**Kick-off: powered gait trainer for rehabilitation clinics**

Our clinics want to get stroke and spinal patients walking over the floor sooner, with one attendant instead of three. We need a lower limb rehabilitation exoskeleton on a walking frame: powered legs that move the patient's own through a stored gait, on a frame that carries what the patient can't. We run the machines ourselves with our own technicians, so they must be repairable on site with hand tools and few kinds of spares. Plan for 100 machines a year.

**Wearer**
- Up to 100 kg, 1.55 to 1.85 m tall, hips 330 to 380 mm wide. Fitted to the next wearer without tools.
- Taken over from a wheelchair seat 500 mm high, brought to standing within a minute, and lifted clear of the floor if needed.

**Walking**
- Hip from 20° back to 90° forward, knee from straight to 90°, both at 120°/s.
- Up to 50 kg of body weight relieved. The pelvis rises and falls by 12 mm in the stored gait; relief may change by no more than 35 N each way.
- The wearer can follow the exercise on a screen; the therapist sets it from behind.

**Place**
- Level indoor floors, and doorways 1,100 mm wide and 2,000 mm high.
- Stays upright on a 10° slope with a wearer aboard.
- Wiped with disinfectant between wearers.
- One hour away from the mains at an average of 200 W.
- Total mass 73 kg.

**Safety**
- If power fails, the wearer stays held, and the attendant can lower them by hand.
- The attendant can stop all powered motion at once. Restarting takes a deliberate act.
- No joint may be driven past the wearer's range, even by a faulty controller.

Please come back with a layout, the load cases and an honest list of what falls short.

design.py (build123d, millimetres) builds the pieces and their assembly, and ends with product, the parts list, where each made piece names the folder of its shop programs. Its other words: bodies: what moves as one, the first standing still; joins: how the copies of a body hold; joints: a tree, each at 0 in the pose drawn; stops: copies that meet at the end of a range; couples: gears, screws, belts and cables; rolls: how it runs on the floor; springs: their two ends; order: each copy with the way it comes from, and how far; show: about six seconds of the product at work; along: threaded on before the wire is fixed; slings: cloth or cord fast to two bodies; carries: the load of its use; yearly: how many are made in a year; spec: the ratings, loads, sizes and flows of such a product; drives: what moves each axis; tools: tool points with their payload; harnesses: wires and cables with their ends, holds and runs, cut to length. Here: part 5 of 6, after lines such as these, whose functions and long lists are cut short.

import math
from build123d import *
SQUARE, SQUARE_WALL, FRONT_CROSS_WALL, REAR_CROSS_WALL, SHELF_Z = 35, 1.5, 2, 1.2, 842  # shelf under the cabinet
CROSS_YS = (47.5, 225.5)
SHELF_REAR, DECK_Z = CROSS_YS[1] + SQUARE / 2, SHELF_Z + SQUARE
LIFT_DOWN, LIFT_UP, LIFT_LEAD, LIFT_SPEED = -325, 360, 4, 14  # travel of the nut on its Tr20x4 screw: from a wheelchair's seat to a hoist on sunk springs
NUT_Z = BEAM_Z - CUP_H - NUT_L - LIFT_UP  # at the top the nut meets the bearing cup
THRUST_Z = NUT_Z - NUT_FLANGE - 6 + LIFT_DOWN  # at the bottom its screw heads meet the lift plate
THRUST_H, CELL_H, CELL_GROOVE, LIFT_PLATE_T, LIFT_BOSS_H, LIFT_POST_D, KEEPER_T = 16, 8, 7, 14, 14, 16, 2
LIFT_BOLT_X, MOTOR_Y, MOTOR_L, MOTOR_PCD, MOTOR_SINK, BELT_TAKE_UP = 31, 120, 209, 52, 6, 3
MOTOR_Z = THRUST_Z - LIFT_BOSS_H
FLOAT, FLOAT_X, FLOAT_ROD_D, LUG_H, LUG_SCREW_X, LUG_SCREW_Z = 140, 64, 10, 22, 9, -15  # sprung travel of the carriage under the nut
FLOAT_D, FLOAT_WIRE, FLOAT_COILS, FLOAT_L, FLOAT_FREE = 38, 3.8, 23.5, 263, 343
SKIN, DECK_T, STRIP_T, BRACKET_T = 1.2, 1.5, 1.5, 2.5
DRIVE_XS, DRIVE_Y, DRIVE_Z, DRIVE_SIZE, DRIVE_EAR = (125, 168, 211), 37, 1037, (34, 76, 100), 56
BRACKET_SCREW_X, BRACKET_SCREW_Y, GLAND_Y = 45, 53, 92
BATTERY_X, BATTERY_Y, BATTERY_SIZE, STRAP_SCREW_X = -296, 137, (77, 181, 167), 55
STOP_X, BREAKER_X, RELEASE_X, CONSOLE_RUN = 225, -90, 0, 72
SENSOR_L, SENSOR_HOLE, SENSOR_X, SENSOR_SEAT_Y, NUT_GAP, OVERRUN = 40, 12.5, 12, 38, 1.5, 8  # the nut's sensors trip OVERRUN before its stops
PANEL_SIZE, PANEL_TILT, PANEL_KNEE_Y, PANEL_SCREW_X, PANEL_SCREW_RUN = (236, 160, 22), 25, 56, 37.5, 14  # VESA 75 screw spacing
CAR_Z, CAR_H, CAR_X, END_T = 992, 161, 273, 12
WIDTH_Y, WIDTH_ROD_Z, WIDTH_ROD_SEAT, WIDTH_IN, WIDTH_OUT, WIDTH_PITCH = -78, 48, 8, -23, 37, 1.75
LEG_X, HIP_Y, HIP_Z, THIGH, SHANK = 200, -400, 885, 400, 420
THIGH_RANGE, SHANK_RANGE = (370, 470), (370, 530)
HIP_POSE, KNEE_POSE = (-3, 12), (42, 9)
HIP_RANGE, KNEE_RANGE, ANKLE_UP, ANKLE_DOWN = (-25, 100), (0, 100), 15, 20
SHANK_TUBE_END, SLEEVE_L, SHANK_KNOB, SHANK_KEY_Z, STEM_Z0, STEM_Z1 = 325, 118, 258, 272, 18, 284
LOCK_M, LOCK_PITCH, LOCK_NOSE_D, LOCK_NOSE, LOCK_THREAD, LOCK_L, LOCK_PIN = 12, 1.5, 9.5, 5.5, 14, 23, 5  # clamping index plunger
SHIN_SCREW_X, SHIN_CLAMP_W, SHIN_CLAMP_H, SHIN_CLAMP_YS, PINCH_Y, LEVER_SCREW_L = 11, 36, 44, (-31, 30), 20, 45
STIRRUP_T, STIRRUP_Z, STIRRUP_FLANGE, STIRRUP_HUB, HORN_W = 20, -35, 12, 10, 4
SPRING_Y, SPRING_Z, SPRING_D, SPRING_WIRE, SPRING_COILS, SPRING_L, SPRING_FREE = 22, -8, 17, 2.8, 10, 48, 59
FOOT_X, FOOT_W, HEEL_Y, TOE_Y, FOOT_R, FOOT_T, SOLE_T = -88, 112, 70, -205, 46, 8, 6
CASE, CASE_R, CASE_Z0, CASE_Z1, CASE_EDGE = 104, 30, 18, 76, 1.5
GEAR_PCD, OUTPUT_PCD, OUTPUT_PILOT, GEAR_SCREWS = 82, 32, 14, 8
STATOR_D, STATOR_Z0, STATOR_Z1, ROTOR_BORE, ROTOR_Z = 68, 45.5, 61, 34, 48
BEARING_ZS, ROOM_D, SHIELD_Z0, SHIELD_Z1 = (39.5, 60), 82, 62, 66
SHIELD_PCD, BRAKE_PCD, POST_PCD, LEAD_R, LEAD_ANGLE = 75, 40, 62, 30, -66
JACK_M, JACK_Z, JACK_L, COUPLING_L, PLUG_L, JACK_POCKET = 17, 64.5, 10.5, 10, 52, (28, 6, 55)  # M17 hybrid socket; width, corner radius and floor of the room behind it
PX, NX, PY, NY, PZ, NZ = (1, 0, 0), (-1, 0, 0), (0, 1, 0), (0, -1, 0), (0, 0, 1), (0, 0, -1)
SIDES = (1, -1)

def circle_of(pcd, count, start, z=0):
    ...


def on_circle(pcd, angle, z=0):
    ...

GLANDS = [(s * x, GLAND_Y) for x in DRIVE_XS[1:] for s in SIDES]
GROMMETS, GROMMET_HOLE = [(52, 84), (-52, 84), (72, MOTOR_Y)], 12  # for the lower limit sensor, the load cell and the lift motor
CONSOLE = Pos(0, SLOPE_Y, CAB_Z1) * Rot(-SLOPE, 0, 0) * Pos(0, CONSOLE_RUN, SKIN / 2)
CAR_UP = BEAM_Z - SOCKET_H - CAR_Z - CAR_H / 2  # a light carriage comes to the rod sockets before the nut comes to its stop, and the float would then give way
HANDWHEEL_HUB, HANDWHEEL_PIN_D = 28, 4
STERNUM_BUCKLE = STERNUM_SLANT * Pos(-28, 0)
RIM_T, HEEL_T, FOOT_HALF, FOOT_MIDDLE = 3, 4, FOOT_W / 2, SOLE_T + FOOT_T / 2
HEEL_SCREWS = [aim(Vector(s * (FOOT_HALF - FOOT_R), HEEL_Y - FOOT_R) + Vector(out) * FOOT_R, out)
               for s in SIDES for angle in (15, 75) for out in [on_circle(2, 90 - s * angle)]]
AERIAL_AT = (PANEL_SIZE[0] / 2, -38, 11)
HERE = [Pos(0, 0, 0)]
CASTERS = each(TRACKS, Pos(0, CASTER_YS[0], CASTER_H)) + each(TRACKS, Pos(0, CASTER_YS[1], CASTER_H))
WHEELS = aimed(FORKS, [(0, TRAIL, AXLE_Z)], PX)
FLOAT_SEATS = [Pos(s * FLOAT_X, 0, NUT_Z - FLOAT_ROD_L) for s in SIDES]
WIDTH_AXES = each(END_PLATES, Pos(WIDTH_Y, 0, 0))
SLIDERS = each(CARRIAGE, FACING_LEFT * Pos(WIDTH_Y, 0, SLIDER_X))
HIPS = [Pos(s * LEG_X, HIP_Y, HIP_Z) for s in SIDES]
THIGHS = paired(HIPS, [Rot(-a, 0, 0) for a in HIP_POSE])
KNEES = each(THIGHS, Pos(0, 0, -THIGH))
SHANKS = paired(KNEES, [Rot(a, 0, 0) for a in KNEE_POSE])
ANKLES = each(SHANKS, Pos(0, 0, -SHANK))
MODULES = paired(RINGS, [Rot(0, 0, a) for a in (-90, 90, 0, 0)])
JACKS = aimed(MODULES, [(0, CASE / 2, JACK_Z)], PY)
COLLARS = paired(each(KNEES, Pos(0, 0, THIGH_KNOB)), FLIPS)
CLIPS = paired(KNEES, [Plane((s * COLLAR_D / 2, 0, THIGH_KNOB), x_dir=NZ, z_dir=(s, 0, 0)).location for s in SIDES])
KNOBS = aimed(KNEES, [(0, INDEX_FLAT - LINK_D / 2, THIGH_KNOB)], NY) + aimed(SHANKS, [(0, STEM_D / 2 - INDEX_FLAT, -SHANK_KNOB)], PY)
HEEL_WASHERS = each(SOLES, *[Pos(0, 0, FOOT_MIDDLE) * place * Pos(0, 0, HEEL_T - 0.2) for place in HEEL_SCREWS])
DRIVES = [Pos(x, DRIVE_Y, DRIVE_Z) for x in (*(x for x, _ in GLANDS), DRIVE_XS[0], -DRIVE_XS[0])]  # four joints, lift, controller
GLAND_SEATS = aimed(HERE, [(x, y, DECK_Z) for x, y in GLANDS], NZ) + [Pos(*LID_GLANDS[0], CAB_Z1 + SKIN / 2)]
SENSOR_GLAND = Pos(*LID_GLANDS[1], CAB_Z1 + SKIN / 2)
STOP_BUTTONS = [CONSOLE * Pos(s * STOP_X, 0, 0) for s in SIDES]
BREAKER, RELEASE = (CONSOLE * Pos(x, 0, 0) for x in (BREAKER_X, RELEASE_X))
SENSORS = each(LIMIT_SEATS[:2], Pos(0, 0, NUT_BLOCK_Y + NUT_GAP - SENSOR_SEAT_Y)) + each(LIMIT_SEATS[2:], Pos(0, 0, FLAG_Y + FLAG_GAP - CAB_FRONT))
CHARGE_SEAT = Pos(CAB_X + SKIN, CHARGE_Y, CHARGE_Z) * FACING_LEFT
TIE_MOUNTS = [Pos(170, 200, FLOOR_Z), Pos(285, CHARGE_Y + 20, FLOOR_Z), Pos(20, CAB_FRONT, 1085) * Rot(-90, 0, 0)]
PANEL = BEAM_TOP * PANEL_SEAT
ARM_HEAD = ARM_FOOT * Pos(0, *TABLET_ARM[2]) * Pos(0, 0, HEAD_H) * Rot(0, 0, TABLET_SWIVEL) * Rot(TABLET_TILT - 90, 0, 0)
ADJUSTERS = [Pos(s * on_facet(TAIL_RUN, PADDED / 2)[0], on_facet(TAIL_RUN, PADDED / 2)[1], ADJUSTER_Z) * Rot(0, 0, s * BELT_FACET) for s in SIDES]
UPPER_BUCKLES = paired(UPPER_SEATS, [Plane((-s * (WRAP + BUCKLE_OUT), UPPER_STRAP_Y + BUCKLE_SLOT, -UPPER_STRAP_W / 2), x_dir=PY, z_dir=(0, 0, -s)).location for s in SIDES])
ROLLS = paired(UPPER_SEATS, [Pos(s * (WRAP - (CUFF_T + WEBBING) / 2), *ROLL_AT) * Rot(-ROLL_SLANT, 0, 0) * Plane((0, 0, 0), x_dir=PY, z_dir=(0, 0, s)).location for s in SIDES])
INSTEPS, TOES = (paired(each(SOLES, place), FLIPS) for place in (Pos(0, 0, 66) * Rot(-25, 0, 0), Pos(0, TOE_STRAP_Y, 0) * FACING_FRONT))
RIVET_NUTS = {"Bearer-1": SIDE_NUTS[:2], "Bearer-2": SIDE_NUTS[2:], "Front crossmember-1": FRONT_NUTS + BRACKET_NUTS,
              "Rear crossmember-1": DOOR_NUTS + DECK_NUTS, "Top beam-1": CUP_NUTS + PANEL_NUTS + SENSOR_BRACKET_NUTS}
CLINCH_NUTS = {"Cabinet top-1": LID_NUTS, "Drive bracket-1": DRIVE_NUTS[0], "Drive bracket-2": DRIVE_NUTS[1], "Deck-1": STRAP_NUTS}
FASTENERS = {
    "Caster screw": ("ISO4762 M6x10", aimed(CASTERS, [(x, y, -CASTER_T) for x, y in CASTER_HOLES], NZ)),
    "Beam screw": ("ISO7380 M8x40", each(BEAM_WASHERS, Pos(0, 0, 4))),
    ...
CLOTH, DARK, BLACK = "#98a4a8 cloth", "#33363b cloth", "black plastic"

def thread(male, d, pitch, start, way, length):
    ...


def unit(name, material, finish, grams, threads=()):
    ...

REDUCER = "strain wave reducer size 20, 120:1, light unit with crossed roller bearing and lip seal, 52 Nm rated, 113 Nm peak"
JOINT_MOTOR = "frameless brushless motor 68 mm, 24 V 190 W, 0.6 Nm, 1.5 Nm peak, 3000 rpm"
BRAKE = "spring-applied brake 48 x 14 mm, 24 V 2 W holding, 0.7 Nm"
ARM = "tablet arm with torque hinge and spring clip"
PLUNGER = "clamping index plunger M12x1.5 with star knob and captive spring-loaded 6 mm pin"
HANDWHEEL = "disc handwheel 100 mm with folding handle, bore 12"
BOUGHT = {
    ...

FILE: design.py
    "Sensor nut": unit("panel nut M12x1", "brass", "nickel", 3, [thread(False, 12, 1, (0, 0, 0), PZ, 3)]),
    "Charge socket": unit("oval flange charging socket, 3 poles, 30 V 5 A", "PA6", BLACK, 12),
    "Charge nut": {"bought": "ISO4032 M3"},
    "Touch panel": unit("10 inch touch panel computer 24 V 12 W with WLAN", "ABS", "#2b3340 plastic", 750,
                        [thread(False, 4, 0.7, (s * PANEL_SCREW_X, 0, 0), PZ, 8) for s in SIDES] + [thread(False, 6, 0.7, AERIAL_AT, NX, 8)]),
    "Aerial": unit("WLAN whip aerial, angled SMA", "ABS", "#2b3340 plastic", 15, [thread(True, 6, 0.7, (-16, 0, 0), NX, 6)]),
    "Slider bush": unit("sintered bronze plain bush 20 x 24 x 50", "sintered bronze", "bronze", 46),
    "Handwheel bush": unit("wrapped plain bush 12 x 14 x 12", "sintered bronze", "bronze", 4),
    "Ankle bush": unit("wrapped PTFE-lined plain bush 12 x 14 x 12", "sintered bronze", "bronze", 4),
    "Heel washer": unit("large washer ISO 7093 4", "stainless steel 304", "stainless steel", 0.8),
    "Toe strap washer": unit("large washer ISO 7093 4", "stainless steel 304", "stainless steel", 0.8),
    "Thigh key": unit("parallel key DIN 6885 A 8 x 7 x 32", "steel", "steel", 13),
    "Shank key": unit("parallel key DIN 6885 A 6 x 6 x 28", "steel", "steel", 7.5),
    "Shin key": unit("parallel key DIN 6885 A 6 x 6 x 63", "stainless steel 304", "stainless steel", 17),
    "Width stop washer": unit("large washer ISO 7093 6", "stainless steel 304", "stainless steel", 3),
    "Vest washer": unit("large washer ISO 7093 5", "stainless steel 304", "stainless steel", 1.5),
    "Vest nut": {"bought": "ISO7040 M5"},
    "Handwheel": unit(f"{HANDWHEEL}, cross hole {HANDWHEEL_PIN_D}", "PA6-GF30", BLACK, 150),
    "Circular spline": unit(REDUCER, "steel", "steel", 370),
    "Flexspline": unit(REDUCER, "steel", "steel", 190, [thread(False, 6, 1, p, PZ, 12) for p in circle_of(OUTPUT_PCD, GEAR_SCREWS, 0)]),
    "Wave generator": unit(REDUCER, "steel", "steel", 80),
    "Circlip": unit("circlip DIN 471 12 x 1", "spring steel", "blackened steel", 0.5) | {"flexible": True},
    "Reducer seal": {"bought": "ORING 60x1.5"},
    "Stator": unit(JOINT_MOTOR, "steel", "copper", 190),
    "Rotor": unit(JOINT_MOTOR, "steel", "steel", 42),
    "Rotor bearing outer": {"bought": "BEARING 6802"},
    "Rotor bearing inner": {"bought": "BEARING 6802"},
    "Brake body": unit(BRAKE, "steel", "blackened steel", 120),
    "Brake disc": unit(BRAKE, "steel", "steel", 10),
    "Motor magnet": unit("eight-pole NdFeB ring magnet 20 x 10 x 3, N35, magnetised axially", "steel", "nickel", 5),
    "Joint magnet": {"bought": "MAGNET 6x3"},  # magnetised across its diameter
    "Sensing pin": {"bought": FASTENERS["Sensing pin"][0], "material": "stainless steel 303"},
    "Stop pin": unit("hardened dowel pin ISO 8734 6 m6 x 24", "bearing steel 100Cr6", "steel", 5.3),
    "Board post": unit("hexagon standoff M3 x 20, male-female", "brass", "brass", 3.5, [thread(True, 3, 0.5, (0, 0, 0), NZ, 4), thread(False, 3, 0.5, (0, 0, 20), NZ, 5.5)]),
    "Cap post": unit("hexagon standoff M3 x 6, male-female", "brass", "brass", 1.2, [thread(True, 3, 0.5, (0, 0, 0), NZ, 6), thread(False, 3, 0.5, (0, 0, 6), NZ, 5.5)]),
    "Joint socket": unit("M17 hybrid socket, 9 contacts, 14 A", "brass", "nickel", 16, [thread(True, JACK_M, 1, (0, 0, 0), NZ, JACK_L), thread(True, JACK_M, 1, (0, 0, COUPLING_L), NZ, 8)]),
    "Joint plug": unit("M17 hybrid plug, 9 contacts, 14 A", "brass", "black paint", 48, [thread(False, JACK_M, 1, (0, 0, 3), PZ, COUPLING_L - 3)]),
    "Lock screw": unit(PLUNGER, "steel", "blackened steel", 14, [thread(True, LOCK_M, LOCK_PITCH, (0, 0, LOCK_NOSE + LOCK_THREAD), NZ, LOCK_THREAD)]),
    "Lock knob": unit(PLUNGER, "steel", BLACK, 14),
    "Arm knob": unit("star knob screw M6 x 20", "steel", BLACK, 9, [thread(True, 6, 1, (0, 0, 20), NZ, 20)]),
    "Clamp lever": unit("adjustable clamp lever screw M8 x 45, lever 65", "steel", BLACK, 50, [thread(True, 8, 1.25, (0, 0, 0), NZ, LEVER_SCREW_L)]),
    "Cable clip": unit("P-clip for 7 mm cable", "PA6", BLACK, 1),
    "Tie mount": unit("self-adhesive cable tie mount 19 x 19", "PA6", "white plastic", 1),
    "Strap buckle": unit("sew-on loop buckle for 76 mm webbing", "acetal (POM)", "grey plastic", 9),
    "Sternum buckle": unit("side-release buckle for 20 mm webbing", "acetal (POM)", BLACK, 4),
    "Strap adjuster": unit("ladder lock buckle for 25 mm webbing", "acetal (POM)", "grey plastic", 6),
    "Sling buckle": unit("bolt-on cam buckle for 50 mm webbing, 5 kN", "stainless steel 304", "blackened steel", 85),
    "Tablet arm": unit(ARM, "aluminium", "black paint", 330),
    "Tablet holder": unit(ARM, "ABS", BLACK, 90),
    "Tablet": unit("wireless 9 inch tablet computer with its own protected battery", "aluminium", "#1d222c paint", 420),
}


# ======== Copies by unit: k counts sides (left, right), casters or joint modules

PER_UNIT = {"Caster screw": 4, "Side skirt screw": 2, "Shell spacer": 2, "Bush block screw": 4, "End plate screw": 4, "Sling buckle": 2, "Sling screw": 2,
            "Cover top screw": 2, "Cover front screw": 2, "Hip plate screw": 8, "Vest screw": 4, "Vest washer": 4, "Vest nut": 4, "Reducer screw": GEAR_SCREWS,
            "Crank screw": GEAR_SCREWS, "Shield screw": 3, "Brake screw": 3, "Cap screw": 3, "Cuff screw": 2, "Shin bar screw": 4, "Shin shell screw": 2, "Foot screw": 4,
            "Ball bushing": 2, "Bushing set screw": 2, "Slider bush": 2, "Rotor bearing outer": 2, "Rotor bearing inner": 2, "Board post": 3, "Cap post": 3, "Ankle bush": 2,
            "Sensor nut": 2, "Heel screw": 4, "Heel washer": 4, "Toe strap screw": 4, "Toe strap washer": 4, "Calf binding": 2, "Hook tape": 2}
SIDE_NAMES = ("left", "right")
JOINT_NAMES = ("left hip", "right hip", "left knee", "right knee")
CASTER_NAMES = ("front left", "front right", "rear left", "rear right")
FORK_COPIES = ["Caster fork-1", "Caster fork-2", "Braked caster fork-1", "Braked caster fork-2"]
UPPER_STRAPS, SEAT_STRAPS = ["Left upper strap-1", "Right upper strap-1"], ["Seat sling-1", "Lap belt-1"]


def of(k, *names):
    return [f"{name}-{k * PER_UNIT.get(name, 1) + i + 1}" for name in names for i in range(PER_UNIT.get(name, 1))]


def both(*names):
    return of(0, *names) + of(1, *names)


def every(name, count=None):
    return [f"{name}-{i + 1}" for i in range(count or len(FASTENERS[name][1]))]


def point(frame, *local):
    return [round(v, 3) for v in (frame * Pos(*(local or (0, 0, 0)))).position]


def way(frame, local):
    return [round(v, 6) for v in (frame * Pos(local)).position - frame.position]


def joined(k, how, *pairs):
    return [[a, b, how] for first, second in pairs for a in of(k, first) for b in of(k, second)]


# ======== Bodies, joins and joints

MODULE_CASE = ("Joint housing", "Joint cap", "Circular spline", "Reducer seal", "Stator", "Rotor bearing outer", "End shield", "Brake body", "Board post", "Encoder board",
               "Cap post", "Joint socket", "Joint plug", "Reducer screw", "Shield screw", "Brake screw", "Cap screw", "Stop pin")
MODULE_ROTOR = ("Rotor shaft", "Rotor", "Wave generator", "Circlip", "Rotor bearing inner", "Brake disc", "Motor magnet")
MODULE_OUTPUT = ("Crank", "Flexspline", "Crank screw", "Sensing pin", "Joint magnet", "Crank pin")

TIE_COPIES = every("Tie mount", len(TIE_MOUNTS))
INSERTS = [(f"{name}-{i + 1}", host, place, how) for name, table, how in (("Rivet nut", RIVET_NUTS, "crimp"), ("Clinch nut", CLINCH_NUTS, "press"))
           for i, (host, place) in enumerate((host, place) for host, places in table.items() for place in places)]
KNOB_OPEN, KNOB_PULL = 180, LOCK_PIN + 1  # half a turn frees the clamp, and a pull draws the pin

bodies = {
    "frame": both("Base rail"),
    "lift screw": of(0, "Lift screw", "Top bearing inner", "Thrust bearing inner", "Pulley", "Pulley set screw", "Pulley spacer", "Pulley washer", "Pulley end screw"),
    "lift motor shaft": of(0, "Lift motor shaft", "Lowering wheel", "Lowering set screw") + of(1, "Pulley", "Pulley set screw"),
    "tablet": of(0, "Tablet holder", "Tablet"),
    "lift nut": of(0, "Nut block", "Lift nut") + both("Nut flange screw", "Float rod", "Float rod screw", "Float spring", "Spring guide", "Lower buffer", "Top buffer",
                                                      "Float seat", "Float seat screw"),
    "carriage": [*of(0, "Carriage plate", "Spine", "Back plate", "Back pad", "Lumbar pad", "Chest belt", "Chest flap", "Sternum strap", "Sternum tab", "Sternum tail", "Sternum buckle"),
                 "Limit flag-1", *both("Nut lug", "Spring cup", "Back rib", "Flap binding", "Belt tab", "Tab binding", "Strap tab", "Strap tail", "Shoulder webbing"), *every("Strap adjuster", 4),
                 *both("End plate", "Bush block", "Ball bushing", "Pelvis cover", "Width rod", "Handwheel bush", "Shoulder strap", "Vest washer", "Vest screw", "Vest nut",
                       "Bush block screw", "Bushing set screw", "End plate screw", "Flag screw", "Cover top screw", "Cover front screw"),
                 *every("Spine screw"), *every("Lug screw"), *every("Rib screw"), *every("Back plate screw")],
}
joins = [
    *joined(0, "press", ("Top bearing inner", "Lift screw"), ("Thrust bearing inner", "Lift screw")),
    *[[copy, strap, "clamp"] for copy, strap in zip(both("Sling buckle"), SEAT_STRAPS * 2)],
    *[[copy, strap, "sew"] for copy in both("Leg strap") for strap in SEAT_STRAPS],
    *[[copy, host, how] for copy, host, _, how in INSERTS],
    *[[copy, "Deck-1", "press"] for copy in every("Deck standoff", 6)],
    *[[copy, seat, "glue"] for copy, seat in zip(TIE_COPIES, ("Deck-1", "Deck-1", "Cabinet shell-1"))],
    *joined(0, "glue", ("Back pad", "Back plate"), ("Lumbar pad", "Chest belt")),
    ["Reserve pack-1", "Cabinet top-1", "glue"],  # on self-adhesive hook-and-loop tape
    ["Chest flap-1", "Chest belt-1", "sew"],  # sewn to one end of the belt, hook-and-loop tape on the other
    *joined(0, "sew", ("Sternum buckle", "Sternum strap"), ("Sternum buckle", "Sternum tab"), ("Sternum tail", "Sternum strap")),
    *[[copy, "Chest belt-1", "sew"] for copy in both("Belt tab")], *[[copy, "Chest flap-1", "sew"] for copy in both("Flap binding")],
    ["Sternum tab-1", "Shoulder strap-1", "sew"], ["Sternum strap-1", "Shoulder strap-2", "sew"],
    ["Tablet mount-1", "Handrail-2", "clamp"], ["Mount cap-1", "Handrail-2", "clamp"], ["Tablet holder-1", "Tablet-1", "clamp"],
]
joints = [
    {"name": "lift", "type": "slide", "on": "frame", "moves": "lift nut", "at": [0, 0, NUT_Z], "axis": PZ, "range": [LIFT_DOWN, LIFT_UP], "after": {"float": math.floor(CAR_UP - LIFT_UP) - 4}},
    {"name": "float", "type": "slide", "on": "lift nut", "moves": "carriage", "at": [0, 0, CAR_Z], "axis": PZ, "range": [-FLOAT, 0], "after": {"lift": 200}},
    {"name": "lift screw", "type": "hinge", "on": "frame", "moves": "lift screw", "at": [0, 0, THRUST_Z], "axis": PZ},
    {"name": "lift motor", "type": "hinge", "on": "frame", "moves": "lift motor shaft", "at": [0, MOTOR_Y, MOTOR_Z], "axis": PZ},
    {"name": "tablet tilt", "type": "hinge", "on": "frame", "moves": "tablet", "at": point(ARM_HEAD), "axis": way(ARM_HEAD, PX), "range": [-20, 30], "holds_by": ["Tablet holder-1", "Tablet arm-1"]},
]
couples = [
    {"follows": "lift screw", "drive": "lift", "ratio": -360 / LIFT_LEAD, "between": ["Lift screw-1", "Lift nut-1"], "unit": True},
    {"follows": "lift motor", "drive": "lift screw", "between": ["Pulley-2", "Pulley-1"], "belt": "Lift belt-1"},
]
# 7 Nm on a 4 mm lead at 33 % gives 3.6 kN; 210 rpm gives 14 mm/s
drives = [{"joint": "lift", "by": ["Lift motor-1", "Lift motor shaft-1"], "rated": 3000, "peak": 3600, "speed": LIFT_SPEED, "brake": True}]
stops = [{"joint": "lift", "at": LIFT_UP, "between": of(0, "Lift nut", "Bearing cup")}, {"joint": "lift", "at": LIFT_DOWN, "between": of(0, "Nut flange screw", "Lift plate")},
         {"joint": "float", "at": 0, "between": of(0, "Nut lug", "Top buffer")}, {"joint": "float", "at": -FLOAT, "between": of(0, "Nut lug", "Lower buffer")}]
springs = [{"copy": copy, "from": ["lift nut", point(seat)], "to": ["carriage", point(seat, 0, 0, FLOAT_L)]} for copy, seat in zip(both("Float spring"), FLOAT_SEATS)]

for k, name in enumerate(CASTER_NAMES):
    bodies[f"{name} fork"], bodies[f"{name} wheel"] = [FORK_COPIES[k]], of(k, "Caster wheel")
    joins += [[*of(k, piece), *of(k % 2, "Base rail"), how] for piece, how in (("Caster pad", "weld"), ("Rail plug", "press"))]
    joints += [{"name": f"{name} swivel", "type": "hinge", "on": "frame", "moves": f"{name} fork", "at": point(CASTERS[k], 0, 0, -15), "axis": PZ},
               {"name": f"{name} wheel", "type": "hinge", "on": f"{name} fork", "moves": f"{name} wheel", "at": point(WHEELS[k]), "axis": way(WHEELS[k], PZ)}]

for k, (side, s) in enumerate(zip(SIDE_NAMES, SIDES)):
    pelvis, upper_thigh, thigh, shank, lower_shank, foot = (f"{side} {n}" for n in ("pelvis", "upper thigh", "thigh", "shank", "lower shank", "foot"))
    bodies |= {
        f"{side} handwheel": of(k, "Width screw", "Handwheel", "Handwheel pin", "Width stop washer", "Width stop screw"),
        pelvis: of(k, "Hip bracket", "Slider bush", "Width nut", "Width nut set screw", "Hip plate", "Hip plate screw", "Hip hanger", "Sling buckle", "Sling screw", *MODULE_CASE),
        upper_thigh: of(k, *MODULE_OUTPUT, "Thigh rod"),
        thigh: [*of(k, "Knee yoke", "Thigh tube", "Thigh key", "Thigh collar", "Yoke pin", "Cable clip", "Clip screw", "Thigh cuff", "Cuff screw", "Thigh liner", "Thigh strap",
                    "Strap buckle", "Upper strap tail"), UPPER_STRAPS[k], *of(k + 2, "Strap buckle", *MODULE_CASE)],
        shank: [*of(k + 2, *MODULE_OUTPUT),
                *of(k, "Knee pad", "Shank tube", "Shank sleeve", "Shin clamp", "Clamp lever", "Shin bar", "Shin bar screw", "Shin shell", "Shin shell screw", "Shell spacer",
                    "Shin pad", "Calf strap", "Calf binding", "Hook tape", "Shank key", "Shin key")],
        f"{thigh} lock": of(k, "Lock screw"), f"{thigh} knob": of(k, "Lock knob"),
        f"{shank} lock": of(k + 2, "Lock screw"), f"{shank} knob": of(k + 2, "Lock knob"),
        lower_shank: of(k, "Shank rod", "Ankle block", "Stem pin", "Ankle bush", "Ankle spring"),
        foot: of(k, "Stirrup", "Ankle pin", "Foot plate", "Foot screw", "Sole", "Insole", "Heel cup", "Toe rim", "Instep strap", "Instep tab", "Toe strap", "Toe tab",
                 "Heel screw", "Heel washer", "Toe strap screw", "Toe strap washer"),
    }
    joins += [
        *joined(k, "weld", ("Main upright", "Base rail"), ("Rear upright", "Base rail"), ("Front post", "Base rail"), ("Front post", "Main upright"), ("Handrail", "Front post"),
                ("Handrail", "Main upright"), ("Bearer", "Main upright"), ("Bearer", "Rear upright"), ("Upright spigot", "Main upright")),
        ["Push handle-1", *of(k, "Main upright"), "weld"], ["Front crossmember-1", *of(k, "Bearer"), "weld"], ["Rear crossmember-1", *of(k, "Bearer"), "weld"],
        [*of(k, "Beam plug"), "Top beam-1", "press"],
        *joined(k, "press", ("Slider bush", "Hip bracket"), ("Width nut", "Hip bracket"), ("Handwheel bush", "End plate"), ("Top buffer", "Float rod"), ("Lower buffer", "Float rod"),
                ("Spring cup", "Nut lug"), ("Yoke pin", "Knee yoke"), ("Stem pin", "Ankle block"), ("Ankle bush", "Ankle block"), ("Ankle pin", "Stirrup"), ("Handwheel pin", "Width screw")),
        *joined(k, "clamp", ("Rod clamp rear", "Main upright"), ("Rod clamp rear", "Guide rod"), ("Upright cap", "Main upright"), ("Rod clamp front", "Guide rod"),
                ("Shin clamp", "Shank tube")),
        *joined(k, "glue", ("Thigh rod", "Crank"), ("Thigh tube", "Knee yoke"), ("Thigh collar", "Thigh tube"), ("Shank sleeve", "Shank tube"), ("Shank rod", "Ankle block"),
                ("Thigh strap", "Thigh cuff"), ("Sole", "Foot plate"), ("Insole", "Foot plate"), ("Heel cup", "Foot plate"), ("Toe rim", "Foot plate"),
                ("Thigh key", "Thigh tube"), ("Shank key", "Shank tube"), ("Shin key", "Shank tube")),
        [*of(k, "Shank tube"), *of(k + 2, "Crank"), "glue"],
        # Pads and the upper strap sit on self-adhesive hook-and-loop tape
        *joined(k, "glue", ("Thigh liner", "Thigh cuff"), ("Shin pad", "Shin shell"), ("Hook tape", "Shin shell")),
        [*of(k, "Knee pad"), *of(k + 2, "Crank"), "glue"], [UPPER_STRAPS[k], *of(k, "Thigh tube"), "glue"],
        *joined(k, "sew", ("Strap buckle", "Thigh strap"), ("Instep strap", "Heel cup"), ("Instep tab", "Heel cup"), ("Calf binding", "Calf strap"), ("Tab binding", "Belt tab"),
                ("Shoulder webbing", "Shoulder strap")),
        *[[copy, UPPER_STRAPS[k], "sew"] for copy in of(k, "Upper strap tail") + of(k + 2, "Strap buckle")], [*of(k + 2, "Strap adjuster"), *of(k, "Shoulder webbing"), "sew"],
        *joined(k, "sew", ("Strap tab", "Shoulder strap"), ("Strap adjuster", "Strap tab")), [*of(k, "Strap tail"), "Chest belt-1", "sew"],
    ]
    turns = [-travel * 360 / WIDTH_PITCH for travel in (WIDTH_OUT, WIDTH_IN)]
    joints += [
        {"name": f"{side} handwheel", "type": "hinge", "on": "carriage", "moves": f"{side} handwheel", "at": point(WIDTH_AXES[k]), "axis": [s, 0, 0], "range": turns},
        {"name": f"{side} width", "type": "slide", "on": "carriage", "moves": pelvis, "at": point(SLIDERS[k]), "axis": [s, 0, 0], "range": [WIDTH_IN, WIDTH_OUT]},
        {"name": f"{side} hip", "type": "hinge", "on": pelvis, "moves": upper_thigh, "at": point(HIPS[k]), "axis": NX, "range": [a - HIP_POSE[k] for a in HIP_RANGE]},
        {"name": f"{side} thigh length", "type": "slide", "on": upper_thigh, "moves": thigh, "at": point(COLLARS[k]), "axis": way(THIGHS[k], NZ),
         "range": [v - THIGH for v in THIGH_RANGE], "holds_by": of(k, "Lock screw", "Thigh rod"),
         "after": {"lift": 150, f"{thigh} lock": KNOB_OPEN, f"{thigh} pin": KNOB_PULL}},
        {"name": f"{side} knee", "type": "hinge", "on": thigh, "moves": shank, "at": point(KNEES[k]), "axis": PX, "range": [a - KNEE_POSE[k] for a in KNEE_RANGE]},
        {"name": f"{side} shank length", "type": "slide", "on": shank, "moves": lower_shank, "at": point(SHANKS[k], 0, 0, -SHANK_KNOB), "axis": way(SHANKS[k], NZ),
         "range": [v - SHANK for v in SHANK_RANGE], "holds_by": [*of(k + 2, "Lock screw"), *of(k, "Shank rod")],
         "after": {"lift": 150, f"{shank} lock": KNOB_OPEN, f"{shank} pin": KNOB_PULL}},
        *[joint for limb, place in ((thigh, KNOBS[k]), (shank, KNOBS[k + 2])) for joint in (
            {"name": f"{limb} lock", "type": "screw", "on": limb, "moves": f"{limb} lock", "at": point(place, 0, 0, 12), "axis": way(place, PZ), "pitch": LOCK_PITCH,
             "range": [0, 2700], "comes_out": True},
            {"name": f"{limb} pin", "type": "slide", "on": f"{limb} lock", "moves": f"{limb} knob", "at": point(place, 0, 0, 12), "axis": way(place, PZ), "range": [0, KNOB_PULL]})],
        {"name": f"{side} ankle", "type": "hinge", "on": lower_shank, "moves": foot, "at": point(ANKLES[k]), "axis": NX, "range": [-ANKLE_DOWN, ANKLE_UP], "after": {"lift": 100}},
    ]
    couples.append({"follows": f"{side} width", "drive": f"{side} handwheel", "ratio": -WIDTH_PITCH / 360, "between": of(k, "Width nut", "Width screw")})
    stops += [
        {"joint": f"{side} handwheel", "at": turns[0], "between": of(k, "Hip bracket", "Width screw")},
        {"joint": f"{side} handwheel", "at": turns[1], "between": of(k, "Hip bracket", "Width stop washer")},
        *[{"joint": f"{side} thigh length", "at": v - THIGH, "between": of(k, "Thigh key", "Thigh rod")} for v in THIGH_RANGE],
        *[{"joint": f"{side} shank length", "at": v - SHANK, "between": of(k, "Shank key", "Shank rod")} for v in SHANK_RANGE],
        *[{"joint": f"{side} ankle", "at": a, "between": of(k, "Stirrup", "Ankle block")} for a in (-ANKLE_DOWN, ANKLE_UP)],
    ]
    springs.append({"copy": f"Ankle spring-{k + 1}", "from": [foot, point(ANKLES[k], 0, SPRING_Y, SPRING_Z)], "to": [lower_shank, point(ANKLES[k], 0, SPRING_Y, SPRING_Z + SPRING_L)]})

bodies["left pelvis"] += SEAT_STRAPS + both("Leg strap")

RING_COPIES = both("Hip hanger") + both("Knee yoke")
for k, name in enumerate(JOINT_NAMES):
    joint = next(j for j in joints if j["name"] == name)
    bodies[f"{name} rotor"] = of(k, *MODULE_ROTOR)
    joins += [
        *joined(k, "glue", ("Stator", "Joint housing"), ("Rotor", "Rotor shaft"), ("Motor magnet", "Rotor shaft"), ("Joint magnet", "Sensing pin")),
        *joined(k, "press", ("Rotor bearing inner", "Rotor shaft"), ("Sensing pin", "Crank"), ("Crank pin", "Crank")),
        [of(k, "Rotor bearing outer")[0], *of(k, "Joint housing"), "press"], [*of(k, "Stop pin"), RING_COPIES[k], "press"],
    ]
    joints.append({"name": f"{name} rotor", "type": "hinge", "on": joint["on"], "moves": f"{name} rotor", "at": point(MODULES[k], 0, 0, ROTOR_Z), "axis": joint["axis"]})
    couples.append({"follows": f"{name} rotor", "drive": name, "ratio": -120, "between": of(k, "Wave generator", "Flexspline"), "unit": True})
    # 0.6 Nm through 120:1 at 70 %; the peak is the reducer's limit; 3000 rpm gives 150 degrees a second; the brake holds 84 Nm, and 120 with the reducer's friction
    drives.append({"joint": name, "by": of(k, "Stator", "Rotor"), "rated": 50, "peak": 113, "speed": 150, "brake": True})


# ======== Order of assembly

def put(names, source=None, travel=60):
    return {"put": names, "from": list(source), "travel": travel} if source else {"put": names}


def group(name, steps, source, travel):
    return [{"group": name, "steps": steps}, put([f"@{name}"], source, travel)]


def insert_steps(*hosts):
    return [put([copy], way(place, PZ), 20) for copy, host, place, _ in INSERTS if host in hosts]


def sensor_steps(k):
    behind, before = of(k, "Sensor nut")
    return [put(of(k, "Limit sensor"), PY), put([behind], PY), put([before], NY)]


def side_frame_steps(k):
    return [
        put(of(k, "Base rail")), put(of(k, "Caster pad") + of(k + 2, "Caster pad"), NZ), put(of(k, "Main upright", "Rear upright"), PZ), put(of(k, "Upright spigot"), PZ),
        put(of(k, "Front post"), (0, -1, 1)), put(of(k, "Handrail"), (0, -1, 1)), put(of(k, "Bearer"), PY),
    ]


def module_steps(k):
    out, inboard = way(MODULES[k], PZ), way(MODULES[k], NZ)
    bearings = [list(pair) for pair in zip(of(k, "Rotor bearing outer"), of(k, "Rotor bearing inner"))]
    return [
        put(of(k, "Joint housing")), put(bearings[0], out), put(of(k, "Stator"), out), put(of(k, "Rotor shaft"), out), put(of(k, "Rotor"), out), put(bearings[1], out),
        put(of(k, "End shield"), out), put(of(k, "Shield screw"), out), put(of(k, "Brake body", "Brake disc"), out), put(of(k, "Brake screw"), out),
        put(of(k, "Motor magnet"), out), put(of(k, "Joint socket"), way(JACKS[k], PZ)), put(of(k, "Reducer seal"), inboard),
        put(of(k, "Wave generator"), inboard), put(of(k, "Circlip"), inboard),
        put(of(k, "Circular spline", "Flexspline"), inboard), put([RING_COPIES[k]], inboard), put(of(k, "Reducer screw", "Stop pin"), inboard),
        *group(f"{JOINT_NAMES[k]} crank", [put(of(k, "Crank")), put(of(k, "Sensing pin"), out), put(of(k, "Joint magnet"), out)], inboard, 120),
        put(of(k, "Crank screw"), inboard), put(of(k, "Board post"), out), put(of(k, "Encoder board"), out), put(of(k, "Cap post"), out),
        put(of(k, "Joint cap"), out), put(of(k, "Cap screw"), out),
    ]


def carriage_side_steps(k):
    side, out, inboard = SIDE_NAMES[k], (SIDES[k], 0, 0), (-SIDES[k], 0, 0)
    upper, lower = of(k, "Ball bushing")
    return [
        *group(f"{side} slider", [put(of(k, "Hip bracket")), put(of(k, "Slider bush", "Width nut"), out), put(of(k, "Width nut set screw"), PY), put(of(k, "Width screw"), out, 100),
                                  put(of(k, "Width stop washer"), inboard), put(of(k, "Width stop screw"), inboard)], out, 160),
        *group(f"{side} carriage end", [put(of(k, "Bush block")), put([upper], PZ), put([lower], NZ), put(of(k, "Bushing set screw"), NY),
                                        put(of(k, "End plate"), inboard), put(of(k, "Bush block screw", "Handwheel bush"), inboard)], out, 60),
        put(of(k, "End plate screw"), out), put(of(k, "Handwheel"), out), put(of(k, "Handwheel pin"), way(WIDTH_AXES[k], PY), 100),
    ]


def leg_steps(k):
    side, out, inboard = SIDE_NAMES[k], (SIDES[k], 0, 0), (-SIDES[k], 0, 0)
    thigh, shank, plate_screws, bushes = THIGHS[k], SHANKS[k], of(k, "Hip plate screw"), of(k, "Ankle bush")
    up, down, front, back = (way(shank, w) for w in (PZ, NZ, NY, PY))
    heel = zip(of(k, "Heel washer"), of(k, "Heel screw"), HEEL_WASHERS[k * len(HEEL_SCREWS):])
    return [
        *group(f"{side} hip", [*module_steps(k), put(of(k, "Hip plate"), out, 100), put(plate_screws[4:], out, 100)], NY, 700),
        put(plate_screws[:4], out),
        *group(f"{side} knee", [
            *module_steps(k + 2), put(of(k, "Thigh tube"), way(thigh, PZ), 80), put(of(k, "Yoke pin"), inboard),
            *group(f"{side} upper strap", [put([UPPER_STRAPS[k]]), put(of(k + 2, "Strap buckle"), way(UPPER_BUCKLES[k], NY)), put(of(k, "Upper strap tail"), way(ROLLS[k], PY))],
                   way(thigh, PZ), 280),
            put(of(k, "Thigh rod"), way(thigh, PZ), 170), put(of(k, "Thigh key"), way(thigh, PY), 20), put(of(k, "Thigh collar"), way(thigh, PZ), 140),
            put(of(k, "Lock screw", "Lock knob"), way(thigh, NY)), put(of(k, "Cable clip"), out), put(of(k, "Clip screw"), out),
            put(of(k, "Thigh cuff"), inboard), put(of(k, "Cuff screw"), inboard, 30), put(of(k, "Thigh liner"), way(thigh, PZ), 100),
            {"put": of(k, "Thigh strap"), "in_place": "wound"}, {"put": of(k, "Strap buckle"), "along": f"Thigh strap-{k + 1}"},
            put(of(k, "Shank tube"), down), put(of(k + 2, "Crank pin"), inboard), put(of(k, "Knee pad"), inboard),
            put(of(k, "Shin key"), front, 20), put(of(k, "Shin clamp"), down, 230),
            put(of(k, "Shank rod"), down, 210), put(of(k, "Shank key"), front, 20), put(of(k, "Shank sleeve"), down, 210),
            put(of(k + 2, "Lock screw", "Lock knob"), back)], way(thigh, NZ), 50),
        put(of(k, "Crank pin"), inboard),
        *group(f"{side} shin", [put(of(k, "Shin shell")), *group(f"{side} calf strap", [put(of(k, "Calf strap")), put(of(k, "Calf binding"), up, 80)], up, 150),
                                put(of(k, "Hook tape", "Shell spacer"), front), put(of(k, "Shin bar"), front),
                                put(of(k, "Shin shell screw"), back), put(of(k, "Shin pad"), back, 20)], down, 100),
        put(of(k, "Shin bar screw"), out), put(of(k, "Clamp lever"), out),
        *group(f"{side} foot", [
            put(of(k, "Ankle block")), put(bushes[:1], PX), put(bushes[1:], NX), put(of(k, "Ankle spring"), down), put(of(k, "Stirrup"), down), put(of(k, "Ankle pin"), PX),
            put(of(k, "Foot plate"), down), put(of(k, "Foot screw"), down), put(of(k, "Insole"), up, 20),
            put(of(k, "Toe strap"), front, 110), put(of(k, "Toe tab"), front, 110),
            put(of(k, "Toe strap washer"), down), put(of(k, "Toe strap screw"), down), put(of(k, "Sole"), down),
            put(of(k, "Heel cup"), back, 130), *[put([copy], way(place, PZ), 20) for *pair, place in heel for copy in pair],
            put(of(k, "Toe rim"), front, 80), put(of(k, "Instep strap"), up, 100), put(of(k, "Instep tab"), way(INSTEPS[k], NY), 110)], down, 30),
        put(of(k, "Stem pin"), out),
        put(of(k, "Joint plug"), way(JACKS[k], PZ), 20), put(of(k + 2, "Joint plug"), way(JACKS[k + 2], PZ), 20),
    ]


CONSOLE_OUT, CONSOLE_IN = way(CONSOLE, PZ), way(CONSOLE, NZ)
order = [
    *side_frame_steps(0), put(["Front crossmember-1", "Rear crossmember-1"], NX), *group("right side frame", side_frame_steps(1), NX, 60), put(["Push handle-1"], PY),
    *insert_steps(*both("Bearer"), "Front crossmember-1", "Rear crossmember-1"), put(both("Rail plug"), NY), put(every("Rail plug", 4)[2:], PY),
    *[put([*of(k, "Caster plate"), FORK_COPIES[k], *of(k, "Caster wheel")], NZ) for k in range(4)],
    *[{"put": [c for k in range(4) for c in of(k, "Caster screw")[i:i + 2]], "path": [[0, 0, -11], [aside, 0, 0]]} for i, aside in ((0, -40), (2, 40))],
    {"put": ["Cabinet shell-1"], "path": [[0, 0, 45], [0, 300, 0]]}, put(of(0, "Side skirt screw"), PX), put(of(1, "Side skirt screw"), NX), put(every("Front screw"), NY),
    put(both("Spacer sleeve", "Rear spacer sleeve"), PZ), *group("deck", [put(["Deck-1"]), put(every("Deck standoff", 6), NZ), *insert_steps("Deck-1")], PZ, 280),
    *[step for side, copy in zip(SIDE_NAMES, both("Drive bracket")) for step in group(f"{side} drive bracket", [put([copy]), *insert_steps(copy)], PZ, 280)],
    put(every("Deck screw") + every("Drive bracket screw"), PZ),
    put(every("Gland", 4), NZ), put(every("Gland nut", 4) + TIE_COPIES[:2], PZ), put(TIE_COPIES[2:], PY), put(every("Grommet", len(GROMMETS)), PZ, 20),
    *sensor_steps(2),
    put(["Charge socket-1"], PX), put(every("Charge screw"), PX), put(both("Charge nut"), NX, 30),
    *group("lift drive", [put(["Lift plate-1"]), put(["Load cell-1"], PZ), put(of(0, "Thrust bearing outer", "Thrust bearing inner"), PZ),
                          put(["Sensor bracket-1"], PZ), put(every("Lower bracket screw"), PZ), *sensor_steps(0), put(of(0, "Lift motor", "Lift motor shaft"), PZ),
                          put(every("Lift motor screw"), NZ), put(both("Keeper washer"), PZ), put(every("Keeper screw"), PZ),
                          put(every("Lift post", 4), PZ), put(every("Lift post screw"), NZ)], NZ, 100),
    put(every("Lift plate bolt"), PZ, 80),
    *group("carriage", [
        put(["Carriage plate-1"]), put(["Spine-1"], NY), put(every("Spine screw"), PY), put(both("Nut lug"), PY), put(every("Lug screw"), NY), put(both("Spring cup"), NZ),
        put(["Limit flag-1"], PY), put(every("Flag screw"), PY), put(both("Width rod"), PX, 600), *carriage_side_steps(0), *carriage_side_steps(1),
        *group("nut block", [put(["Nut block-1"]), put(both("Float rod"), NZ), put(both("Float rod screw"), PZ), put(both("Top buffer"), NZ, 300)], PZ, 420),
        put(both("Float spring"), NZ, 280), put(both("Lower buffer"), NZ, 140), put(both("Spring guide"), NZ, 120), put(both("Float seat"), NZ), put(both("Float seat screw"), NZ),
        put(of(0, "Lift screw", "Lift nut"), NZ, 750), put(every("Nut flange screw"), NZ), put(["Bearing cup-1"], PZ), put(of(0, "Top bearing outer", "Top bearing inner"), PZ),
        put(["Pelvis cover-1"], PZ, 420), put(["Pelvis cover-2"], NZ, 100), put(of(0, "Cover top screw"), PZ), put(of(1, "Cover top screw"), NZ),
        put(every("Cover front screw"), NY)], PZ, 900),
    put(of(0, "Screw guard", "Rear screw guard"), PZ, 800), put(every("Screw guard screw")[:4], PX), put(every("Screw guard screw")[4:], NX),
    put(both("Rod clamp rear"), PY), put(both("Guide rod"), PZ, 1100), put(both("Rod clamp front", "Upright cap"), NY), put(every("Rod clamp screw"), NY),
    *group("top beam", [put(["Top beam-1"]), *insert_steps("Top beam-1"), put(["Beam block-1"], PX, 110), put(["Beam block-2"], NX, 110),
                        put(both("Rod socket"), NZ), put(every("Socket screw"), NY), put(["Beam plug-1"], PX), put(["Beam plug-2"], NX)], PZ, 120),
    put(both("Beam washer"), PY), put(every("Beam screw") + every("Rod set screw"), PY), put(every("Cup screw"), NZ),
    *group("upper limit", [put(["Upper sensor bracket-1"]), *sensor_steps(1)], PY, 60), put(every("Sensor bracket screw"), PY),

    put(["Pulley spacer-1"], NZ), put(both("Pulley"), NZ), put(["Pulley washer-1"], NZ), put(["Pulley end screw-1"], NZ), put(every("Pulley set screw"), PX),
    {"put": ["Lift belt-1"], "in_place": "wound"},  # it goes on together with the motor's pulley, and the motor is then drawn back in its slots
    put(["Belt guard-1"], NZ), put(every("Guard screw"), NZ), put(["Lowering wheel-1"], NZ), put(["Lowering set screw-1"], PX),
    put([*every("Servo drive", 5), "Gait controller-1"], PY, 250), put(every("Drive screw"), PY, 250), put(["Power board-1"], PZ, 280), put(every("Board screw"), PZ),
    put(["Battery-1"], PY, 250), put(["Battery strap-1"], PZ, 280), put(every("Battery screw") + every("Pack screw"), PZ),
    *group("cabinet top", [put(["Cabinet top-1"]), *insert_steps("Cabinet top-1"),
                           put(both("Stop button"), CONSOLE_OUT), put([*both("Stop contact block"), "Main breaker-1"], CONSOLE_IN), put(["Breaker nut-1"], CONSOLE_OUT),
                           put(["Release button-1"], CONSOLE_OUT), put(["Release nut-1"], CONSOLE_IN),
                           put(["Gland-5", "Sensor gland-1"], PZ), put(["Gland nut-5", "Sensor gland nut-1"], NZ)], PZ, 100),
    put(both("Lid screw"), NY, 20),
    *group("touch panel", [put(["Panel bracket-1"]), put(["Touch panel-1"], way(PANEL, PZ)), put(every("Panel screw"), way(PANEL, NZ)), put(["Aerial-1"], PX)], PZ, 120),
    put(every("Panel bracket screw"), PZ),
    *leg_steps(0), *leg_steps(1),
    put(["Back plate-1"], NY), put(every("Back plate screw"), NY), put(both("Back rib"), PY, 40), put(every("Rib screw"), NY),
    put(["Chest belt-1"], NY), put(of(0, "Vest washer"), NY), put(of(0, "Vest screw"), NY),
    put(both("Shoulder strap"), PZ, 100), put(of(1, "Vest screw"), NY), put(of(1, "Vest washer"), PY), put(both("Vest nut"), PY),
    {"put": ["Back pad-1"], "path": [[0, -10, 0], [400, 0, 0]]}, put(["Lumbar pad-1", "Chest flap-1"], NY), put(both("Flap binding", "Belt tab"), NY), put(both("Tab binding"), NY),
    put(both("Shoulder webbing"), PZ, 100), put(every("Strap adjuster", 4)[2:], PZ),
    put([*both("Strap tab"), "Sternum strap-1", "Sternum tab-1"], NY), put(["Sternum buckle-1"], way(STERNUM_BUCKLE, NY)), put(["Sternum tail-1"], NY),
    *[put(of(k, "Strap adjuster"), way(ADJUSTERS[k], NY)) for k in range(2)], {"put": both("Strap tail"), "in_place": "threaded"},
    *[put(of(k, name), (-s, 0, 0)) for k, s in enumerate(SIDES) for name in ("Sling buckle", "Sling screw")], {"put": SEAT_STRAPS, "in_place": "threaded"}, put(both("Leg strap"), NZ),
    put(["Tablet mount-1"], NY), put(["Mount cap-1"], PY), put(every("Mount screw"), PY), put(["Nose plate-1"], NY), put(every("Nose screw"), NY),
    put(of(0, "Tablet arm", "Tablet holder"), PZ), put(["Arm knob-1"], NY),
    put(["Tablet-1"], way(ARM_HEAD, NX), 150), put(["Cabinet door-1"], PY), put(every("Door screw") + every("Lid screw")[2:], PY),
    put(["Reserve pack-1"], PZ),
]


# ======== Wiring
# VBAT    25.6 V, 30 A  battery > main breaker > power board J1 (XT90, 6 mm2); the charge socket joins at J10 through a 5 A fuse
# VMOT    25.6 V, 27 A  VBAT through relays K1 and K2 in series > 15 A blade fuses > J2 to J6 > servo drives 1 to 5 (XT60, AWG14)
#                       A drive takes 9 A at full load and speed, and a walk 8 A in all; the controller sets the drives' supply limits to add up to 27 A
# VLOGIC  25.6 V, 3 A   VBAT through a fuse > J12 to J16 > the drives' logic, encoders and brake outputs; it stays on through a stop, so no position is lost
# +24V    25.6 V, 2 A   VBAT through a fuse > J7 > gait controller > panel cable > touch panel; also the stop chain
# +5V     5 V, 0.1 A    from each drive to its encoders, and from the controller to the load cell
# Hip and knee motors, brakes and encoder boards: servo drives 1 to 4 > leg cable > joint socket > plugs inside the joint
# An encoder board sends both angles and the housing's temperature with a CRC on a screened RS-485 pair; the walk slows at 41 C and ends at 43 C
# Lift motor with its brake and absolute encoder, and the three limit sensors: servo drive 5 > their own leads
# A sensor that is covered, or whose lead is broken, blocks its own way in the drive: the first one down, the other two up
# Load cell: gait controller. It gives the weight that the lift bears, and halts the lift when the feet are down or something is in its way
# Stop buttons: J8 and J9; either one opens both channels, and each channel drops one relay and one STO input of every drive, so all five brakes close
# Start: K3 charges the drives from channel A through a resistor and a diode, its coil on channel B; when SENSE is up, K1 and K2 close and K3 drops
# The diode keeps VMOT off channel A, whatever K3 does. The charger's plug holds K1 open
# Release button: J11; while it is held, the leg drives open their brakes without torque, on the battery or on the charger alone
# Reserve pack: unplugged in use; in the charge socket, with the main breaker off, it feeds the power board as the charger does
# CAN: drive 4 - drive 2 - gait controller - drive 5 - drive 1 - drive 3

def end(copy, by, frame, at, out, row=PX, **more):
    return {"on": copy, "by": by, "at": point(frame, *at), "out": way(frame, out), "row": way(frame, row), **more}


def on_power_board(ref):
    return {"board": "Power board-1", "ref": ref}


def link(name, after, first, second, conductors, *via, cover=None):
    """A harness wired pin to pin; conductors are (net, size and colour, amps), and via its free lengths with the tie mounts between them."""
    ties = {copy: {"tie": copy, "at": point(frame, 0, 0, 7), "along": way(frame, PX)} for copy, frame in zip(TIE_COPIES, TIE_MOUNTS) if copy in via}
    return {"name": name, "after": after, "ends": {"a": first, "b": second}, "holds": ties, "runs": [{"via": ["a", *via, "b"]} | ({"cover": cover} if cover else {})],
            "wires": [[net, f"a.{i + 1}", f"b.{i + 1}", size, amps] for i, (net, size, amps) in enumerate(conductors)]}


def sized(size, cores):
    return [(net, f"{size} {colour}", amps) for net, colour, amps in cores]


def drive_end(k, by, z):
    """A socket on the face that a drive turns to the door."""
    return end(DRIVE_COPIES[k], by, DRIVES[k], (-2, DRIVE_SIZE[1], z), PY, keyed="by place and length")


def through_deck(k):
    return [[*GROMMETS[k], z] for z in (DECK_Z + 20, DECK_Z, SHELF_Z)]


def motor_outlet(k):
    return end(DRIVE_COPIES[k], "Mini-Fit 2x5", DRIVES[k], (0, GLAND_Y - DRIVE_Y, -DRIVE_SIZE[2] / 2), NZ, PY, fitted_in_place=True)


def sensor_cable(k, after, z, run, **holds):
    """A limit sensor's own cable, plugged into the side of the lift's drive."""
    cores = (("SENSOR+", "brown", 0.02), ("SENSOR-", "blue", 0.02), (f"LIMIT{k + 1}", "black", 0.01))
    return {"name": f"Limit sensor {k + 1} leads", "after": after, "holds": holds, "runs": [["drive", *run, "sensor"]],
            "ends": {"drive": end("Servo drive-5", "JST PH 3", DRIVES[4], (-DRIVE_SIZE[0] / 2, 36, z), NX, PY, keyed="by label", fitted_in_place=True),
                     "sensor": end(f"Limit sensor-{k + 1}", "lead", SENSORS[k], (0, 0, SENSOR_L), PZ, pitch=1)},
            "cables": [{"kind": "3x0.14 cable", "d": 4, "from": "drive", "to": "sensor", "cores": [[net, str(i + 1), str(i + 1), colour, amps] for i, (net, colour, amps) in enumerate(cores)]}]}


DRIVE_COPIES, POST_TIE_Z = [*every("Servo drive", 5), "Gait controller-1"], MOTOR_Z + 130
PHASES = [("U", "red", 8.5), ("V", "white", 8.5), ("W", "black", 8.5)]
BRAKE_CORES = [("BRAKE+", "orange", 0.3), ("BRAKE-", "violet", 0.3)]
ENCODER_CORES = [("+5V", "red", 0.1), ("GND", "black", 0.1), ("DATA_A", "yellow", 0.03), ("DATA_B", "green", 0.03)]
LOGIC_CORES = [("GND", "black", 0.5), ("VLOGIC", "red", 0.5), ("COIL_A", "yellow", 0.01), ("COIL_B", "orange", 0.01), ("RELEASE", "white", 0.01)]
CAN_CORES = [("CAN_H", "yellow", 0.05), ("CAN_L", "green", 0.05), ("CAN_GND", "black", 0.05)]
PANEL_CORES = [("+24V", "brown", 0.5), ("GND", "white", 0.5), ("TX+", "green", 0.02), ("TX-", "yellow", 0.02), ("RX+", "grey", 0.02), ("RX-", "pink", 0.02)]
harnesses = []

for k, name in enumerate(JOINT_NAMES):
    module, (gland_x, _) = MODULES[k], GLANDS[k]
    socket, round_posts = f"Joint socket-{k + 1}", [[point(module, *on_circle(73, 90 - s * a, SHIELD_Z1 + 7)) for a in (40, 60, 80)] for s in SIDES]
    cups = [end(socket, "solder", module, (x, CASE / 2 - JACK_L, JACK_Z), NY, PZ, pitch=pitch) for x, pitch in ((3, 3), (-3, 1.8))]
    pair, inner = module * Rot(0, 0, -20) * Pos(LEAD_R + 1, 0, SHIELD_Z1 + 9), f"{name.capitalize()} phase pigtail"
    # The socket's two pigtails are made on the bench and go in with it; motor, brake and board are then plugged
    harnesses += [
        link(inner, socket, cups[0], end(*of(k, "End shield"), "MR30", pair, (0, 0, 0), PY, PZ, mates=f"{name.capitalize()} motor leads.a"),
             sized("AWG18 PTFE", PHASES), 65, *round_posts[0][:2]),
        link(f"{name.capitalize()} motor leads", socket, end(*of(k, "End shield"), "MR30", pair, (0, 0, 0), NY, PZ, mates=f"{inner}.b"),
             end(*of(k, "Stator"), "lead", module, on_circle(2 * LEAD_R, LEAD_ANGLE, STATOR_Z1), PZ, PX, pitch=1.8), sized("AWG18 PTFE", PHASES), 24),
        link(f"{name.capitalize()} signal pigtail", socket, cups[1], {"board": f"Encoder board-{k + 1}", "ref": "J1"}, sized("AWG28 PTFE", ENCODER_CORES + BRAKE_CORES),
             90, *round_posts[1], cover="twisted"),
        link(f"{name.capitalize()} brake leads", socket, {"board": f"Encoder board-{k + 1}", "ref": "J2"},
             end(*of(k, "Brake body"), "lead", module, on_circle(48, 180, SHIELD_Z1 + 4), on_circle(2, 180), PZ, pitch=1.2), sized("AWG28 PTFE", BRAKE_CORES), 65),
    ]
    holds = {"gland": {"by": f"Gland-{k + 1}", "at": point(GLAND_SEATS[k], 0, 0, 7), "along": NZ}}
    loop = [860, [gland_x * 1.2, -40, 620], [gland_x * 1.5, -190, 760], "joint"]
    if k > 1:
        holds["clip"] = {"by": f"Cable clip-{k - 1}", "at": point(CLIPS[k - 2], 12, 0, 5), "along": way(KNEES[k - 2], NY)}
        loop = [1100, [gland_x * 1.2, -100, 380], "clip", 190, "joint"]  # it reaches round the lowered carriage to the longest thigh
    harnesses.append({
        "name": f"{name.capitalize()} cable", "after": f"Joint plug-{k + 1}", "holds": holds, "runs": [["drive", 106.5, "gland", *loop]],
        "ends": {"drive": motor_outlet(k), "joint": end(*of(k, "Joint socket"), "M17 9", JACKS[k], (0, 0, PLUG_L), PZ, drawn=f"Joint plug-{k + 1}")},
        "cables": [{"kind": "9x0.14 screened hybrid robot cable with a screened twisted pair", "d": 7, "from": "drive", "to": "joint",
                    "cores": [[net, str(i + 1), str(i + 1), colour + (" 1.0 mm2" if i < 3 else ""), amps] for i, (net, colour, amps) in enumerate(PHASES + BRAKE_CORES + ENCODER_CORES)]}],
    })

harnesses += [
    *[link(f"Drive {k + 1} supply", "Board screw-1", on_power_board(f"J{k + 2}") | {"keyed": "by label"}, drive_end(k, "XT60", -38), sized("AWG14 silicone", [("GND", "black", 9), (f"VMOT{k + 1}", "red", 9)]),
           length, cover="twisted") for k, length in enumerate((155, 280, 175, 305, 135))],
    *[link(f"Drive {k + 1} logic", "Board screw-1", on_power_board(f"J{k + 12}") | {"keyed": "by label"}, drive_end(k, "JST XH 5", -14), sized("AWG22", LOGIC_CORES[:4 if k == 4 else 5]), length, cover="sleeve")
      for k, length in enumerate((220, 315, 235, 340, 205))],
    *[link(f"CAN link {i + 1}", "Board screw-1", drive_end(a, "JST XH 3", z), drive_end(b, "JST XH 3", z), sized("AWG24", CAN_CORES), length, cover="twisted")
      for i, (a, b, z, length) in enumerate(((3, 1, 34, 70), (1, 5, 8, 70), (5, 4, 34, 290), (4, 0, 8, 70), (0, 2, 34, 70)))],
    link("Controller supply", "Board screw-1", on_power_board("J7"), drive_end(5, "JST XH 6", -36),
         sized("AWG22", [("+24V", "red", 0.8), ("GND", "black", 0.8), ("ENABLE_A", "white", 0.01), ("ENABLE_B", "grey", 0.01), ("ENABLE_C", "violet", 0.01), ("SENSE", "blue", 0.01)]),
         185, cover="sleeve"),
    link("Lift motor leads", "Board screw-1", motor_outlet(4), end("Lift motor-1", "lead", HERE[0], (28, MOTOR_Y, MOTOR_Z + MOTOR_L - 14), PX, PZ, pitch=1.8),
         sized("AWG18 PTFE", PHASES) + sized("AWG26 PTFE", BRAKE_CORES + ENCODER_CORES), 248, *through_deck(2), cover="sleeve"),
    sensor_cable(0, "Board screw-1", -25, [328, *through_deck(0), "post", 122], post={"tie": "Lift post-1", "at": [LIFT_BOLT_X, CROSS_YS[0] + LIFT_POST_D / 2 + 2.2, POST_TIE_Z], "along": NZ}),
    sensor_cable(1, "@cabinet top", 6, [190, "gland", 232], gland={"by": "Sensor gland-1", "at": point(SENSOR_GLAND, 0, 0, 6), "along": PZ}),
    sensor_cable(2, "Board screw-1", 38, [100, "tie", 158], tie={"tie": "Tie mount-3", "at": point(TIE_MOUNTS[2], 0, 0, 7), "along": way(TIE_MOUNTS[2], PX)}),
    {"name": "Load cell cable", "after": "Board screw-1", "runs": [["controller", 330, *through_deck(1), "post", 168, "cell"]],
     "holds": {"post": {"tie": "Lift post-2", "at": [-LIFT_BOLT_X, CROSS_YS[0] + LIFT_POST_D / 2 + 1.7, POST_TIE_Z], "along": NZ}},
     "ends": {"controller": end("Gait controller-1", "JST PH 4", DRIVES[5], (DRIVE_SIZE[0] / 2, 70, -25), PX, PZ, fitted_in_place=True),
              "cell": end("Load cell-1", "lead", HERE[0], (0, 16, THRUST_Z - THRUST_H - CELL_H / 2), PY, pitch=0.6)},
     "cables": [{"kind": "4x0.08 screened cable", "d": 3, "from": "controller", "to": "cell",
                 "cores": [[net, str(i + 1), str(i + 1), colour, 0.02] for i, (net, colour) in enumerate((("+5V", "red"), ("GND", "black"), ("LOAD+", "green"), ("LOAD-", "white")))]}]},
    link("Charge leads", "Board screw-1", on_power_board("J10"), end("Charge socket-1", "solder", CHARGE_SEAT, (0, 0, -20), NZ, pitch=4),
         sized("AWG20", [("CHARGE", "red", 4), ("GND", "black", 4), ("GATE_A", "white", 0.01)]), 310, "Tie mount-1", 128, "Tie mount-2", 105, cover="sleeve"),
    *[link(f"{side.capitalize()} stop leads", "@cabinet top", on_power_board(ref) | {"keyed": "by label"}, end(f"Stop contact block-{k + 1}", "ferrule", STOP_BUTTONS[k], (0, 0, -SKIN - 42), NZ, pitch=6),
           sized("AWG22", [(net, "yellow", 0.05) for net in nets]), 380, cover="sleeve")
      for k, (side, ref, nets) in enumerate((("left", "J9", ("STOP_A", "COIL_A", "STOP_B", "COIL_B")), ("right", "J8", ("+24V", "STOP_A", "+24V", "STOP_B"))))],
    link("Release leads", "@cabinet top", on_power_board("J11"), end("Release button-1", "solder", RELEASE, (0, 0, -24), NZ, pitch=6),
         sized("AWG22", [("VLOGIC", "red", 0.05), ("RELEASE", "white", 0.05)]), 250, cover="twisted"),
    {"name": "Battery leads", "after": "@cabinet top",
     "ends": {"battery": end("Battery-1", "XT90", HERE[0], (BATTERY_X + BATTERY_SIZE[0] / 2, 205, 925), PX, PY, keyed="male and female"), "board": on_power_board("J1"),
              "breaker": end("Main breaker-1", "screw", BREAKER, (0, 0, -SKIN - 40), NZ, pitch=16)},
     "holds": {"fork": {"at": [BREAKER_X - 75, 200, 965], "along": PZ}},
     "runs": [["board", 90, "fork", 150, "breaker"], ["fork", 92, "battery"]],
     "wires": [["PACK+", "battery.2", "breaker.1", "6 mm2 silicone red", 30], ["VBAT", "breaker.2", "board.2", "6 mm2 silicone red", 30],
               ["GND", "battery.1", "board.1", "6 mm2 silicone black", 30]]},
    {"name": "Panel cable", "after": "Panel bracket screw-1",
     "ends": {"controller": end("Gait controller-1", "Micro-Fit 2x3", DRIVES[5], (0, GLAND_Y - DRIVE_Y, DRIVE_SIZE[2] / 2), PZ, PY, fitted_in_place=True),
              "panel": end("Touch panel-1", "M12 8", PANEL, (-90, PANEL_SIZE[1] / 2, 12), PY)},
     "holds": {"gland": {"by": "Gland-5", "at": point(GLAND_SEATS[4], 0, 0, 7), "along": PZ}},
     "runs": [["controller", 48, "gland", 235, "panel"]],
     "cables": [{"kind": "6x0.25 screened twisted pair cable", "d": 7, "from": "controller", "to": "panel",
                 "cores": [[net, str(i + 1), str(i + 1), colour, amps] for i, (net, colour, amps) in enumerate(PANEL_CORES)]}]},
]



# Hip, knee and ankle angles of one leg through a stride, from heel strike on. The ankle has no drive: the floor turns it, and in the air its spring holds the toes up
GAIT = [(17, 4, ANKLE_UP), (13, 10, -3), (3, 6, 3), (-6, 4, 10), (-10, 9, ANKLE_UP), (5, 52, ANKLE_UP), (24, 60, ANKLE_UP), (27, 36, ANKLE_UP)]
HANGING, HIGH_STEP, CLOSING = (0, 8, ANKLE_UP), (42, 70, ANKLE_UP), (12, 26, 14)
WALK_LIFT, SIT_FLOAT, HOIST_LIFT, TIME_LAPSE = 38, -60, LIFT_UP - 2 * OVERRUN, 16


def stride(left, right, **others):
    return {f"{side} {joint}": angle - drawn for k, (side, leg) in enumerate(zip(SIDE_NAMES, (left, right)))
            for joint, angle, drawn in zip(("hip", "knee", "ankle"), leg, (HIP_POSE[k], KNEE_POSE[k], 0))} | others


def footing(hip, knee, ankle):
    """How far the ankle is behind the hip, and the carriage's height at which this foot is on the floor."""
    foot = Rot(-hip, 0, 0) * Pos(0, 0, -THIGH) * Rot(knee, 0, 0) * Pos(0, 0, -SHANK) * Rot(-ankle, 0, 0)
    return foot.position.Y, -HIP_Z - min(point(foot, 0, y, STIRRUP_Z - FOOT_T - SOLE_T)[2] for y in (HEEL_Y + HEEL_T, TOE_Y - RIM_T))


def lift_time(travel):
    return round(abs(travel) / LIFT_SPEED / TIME_LAPSE, 1)
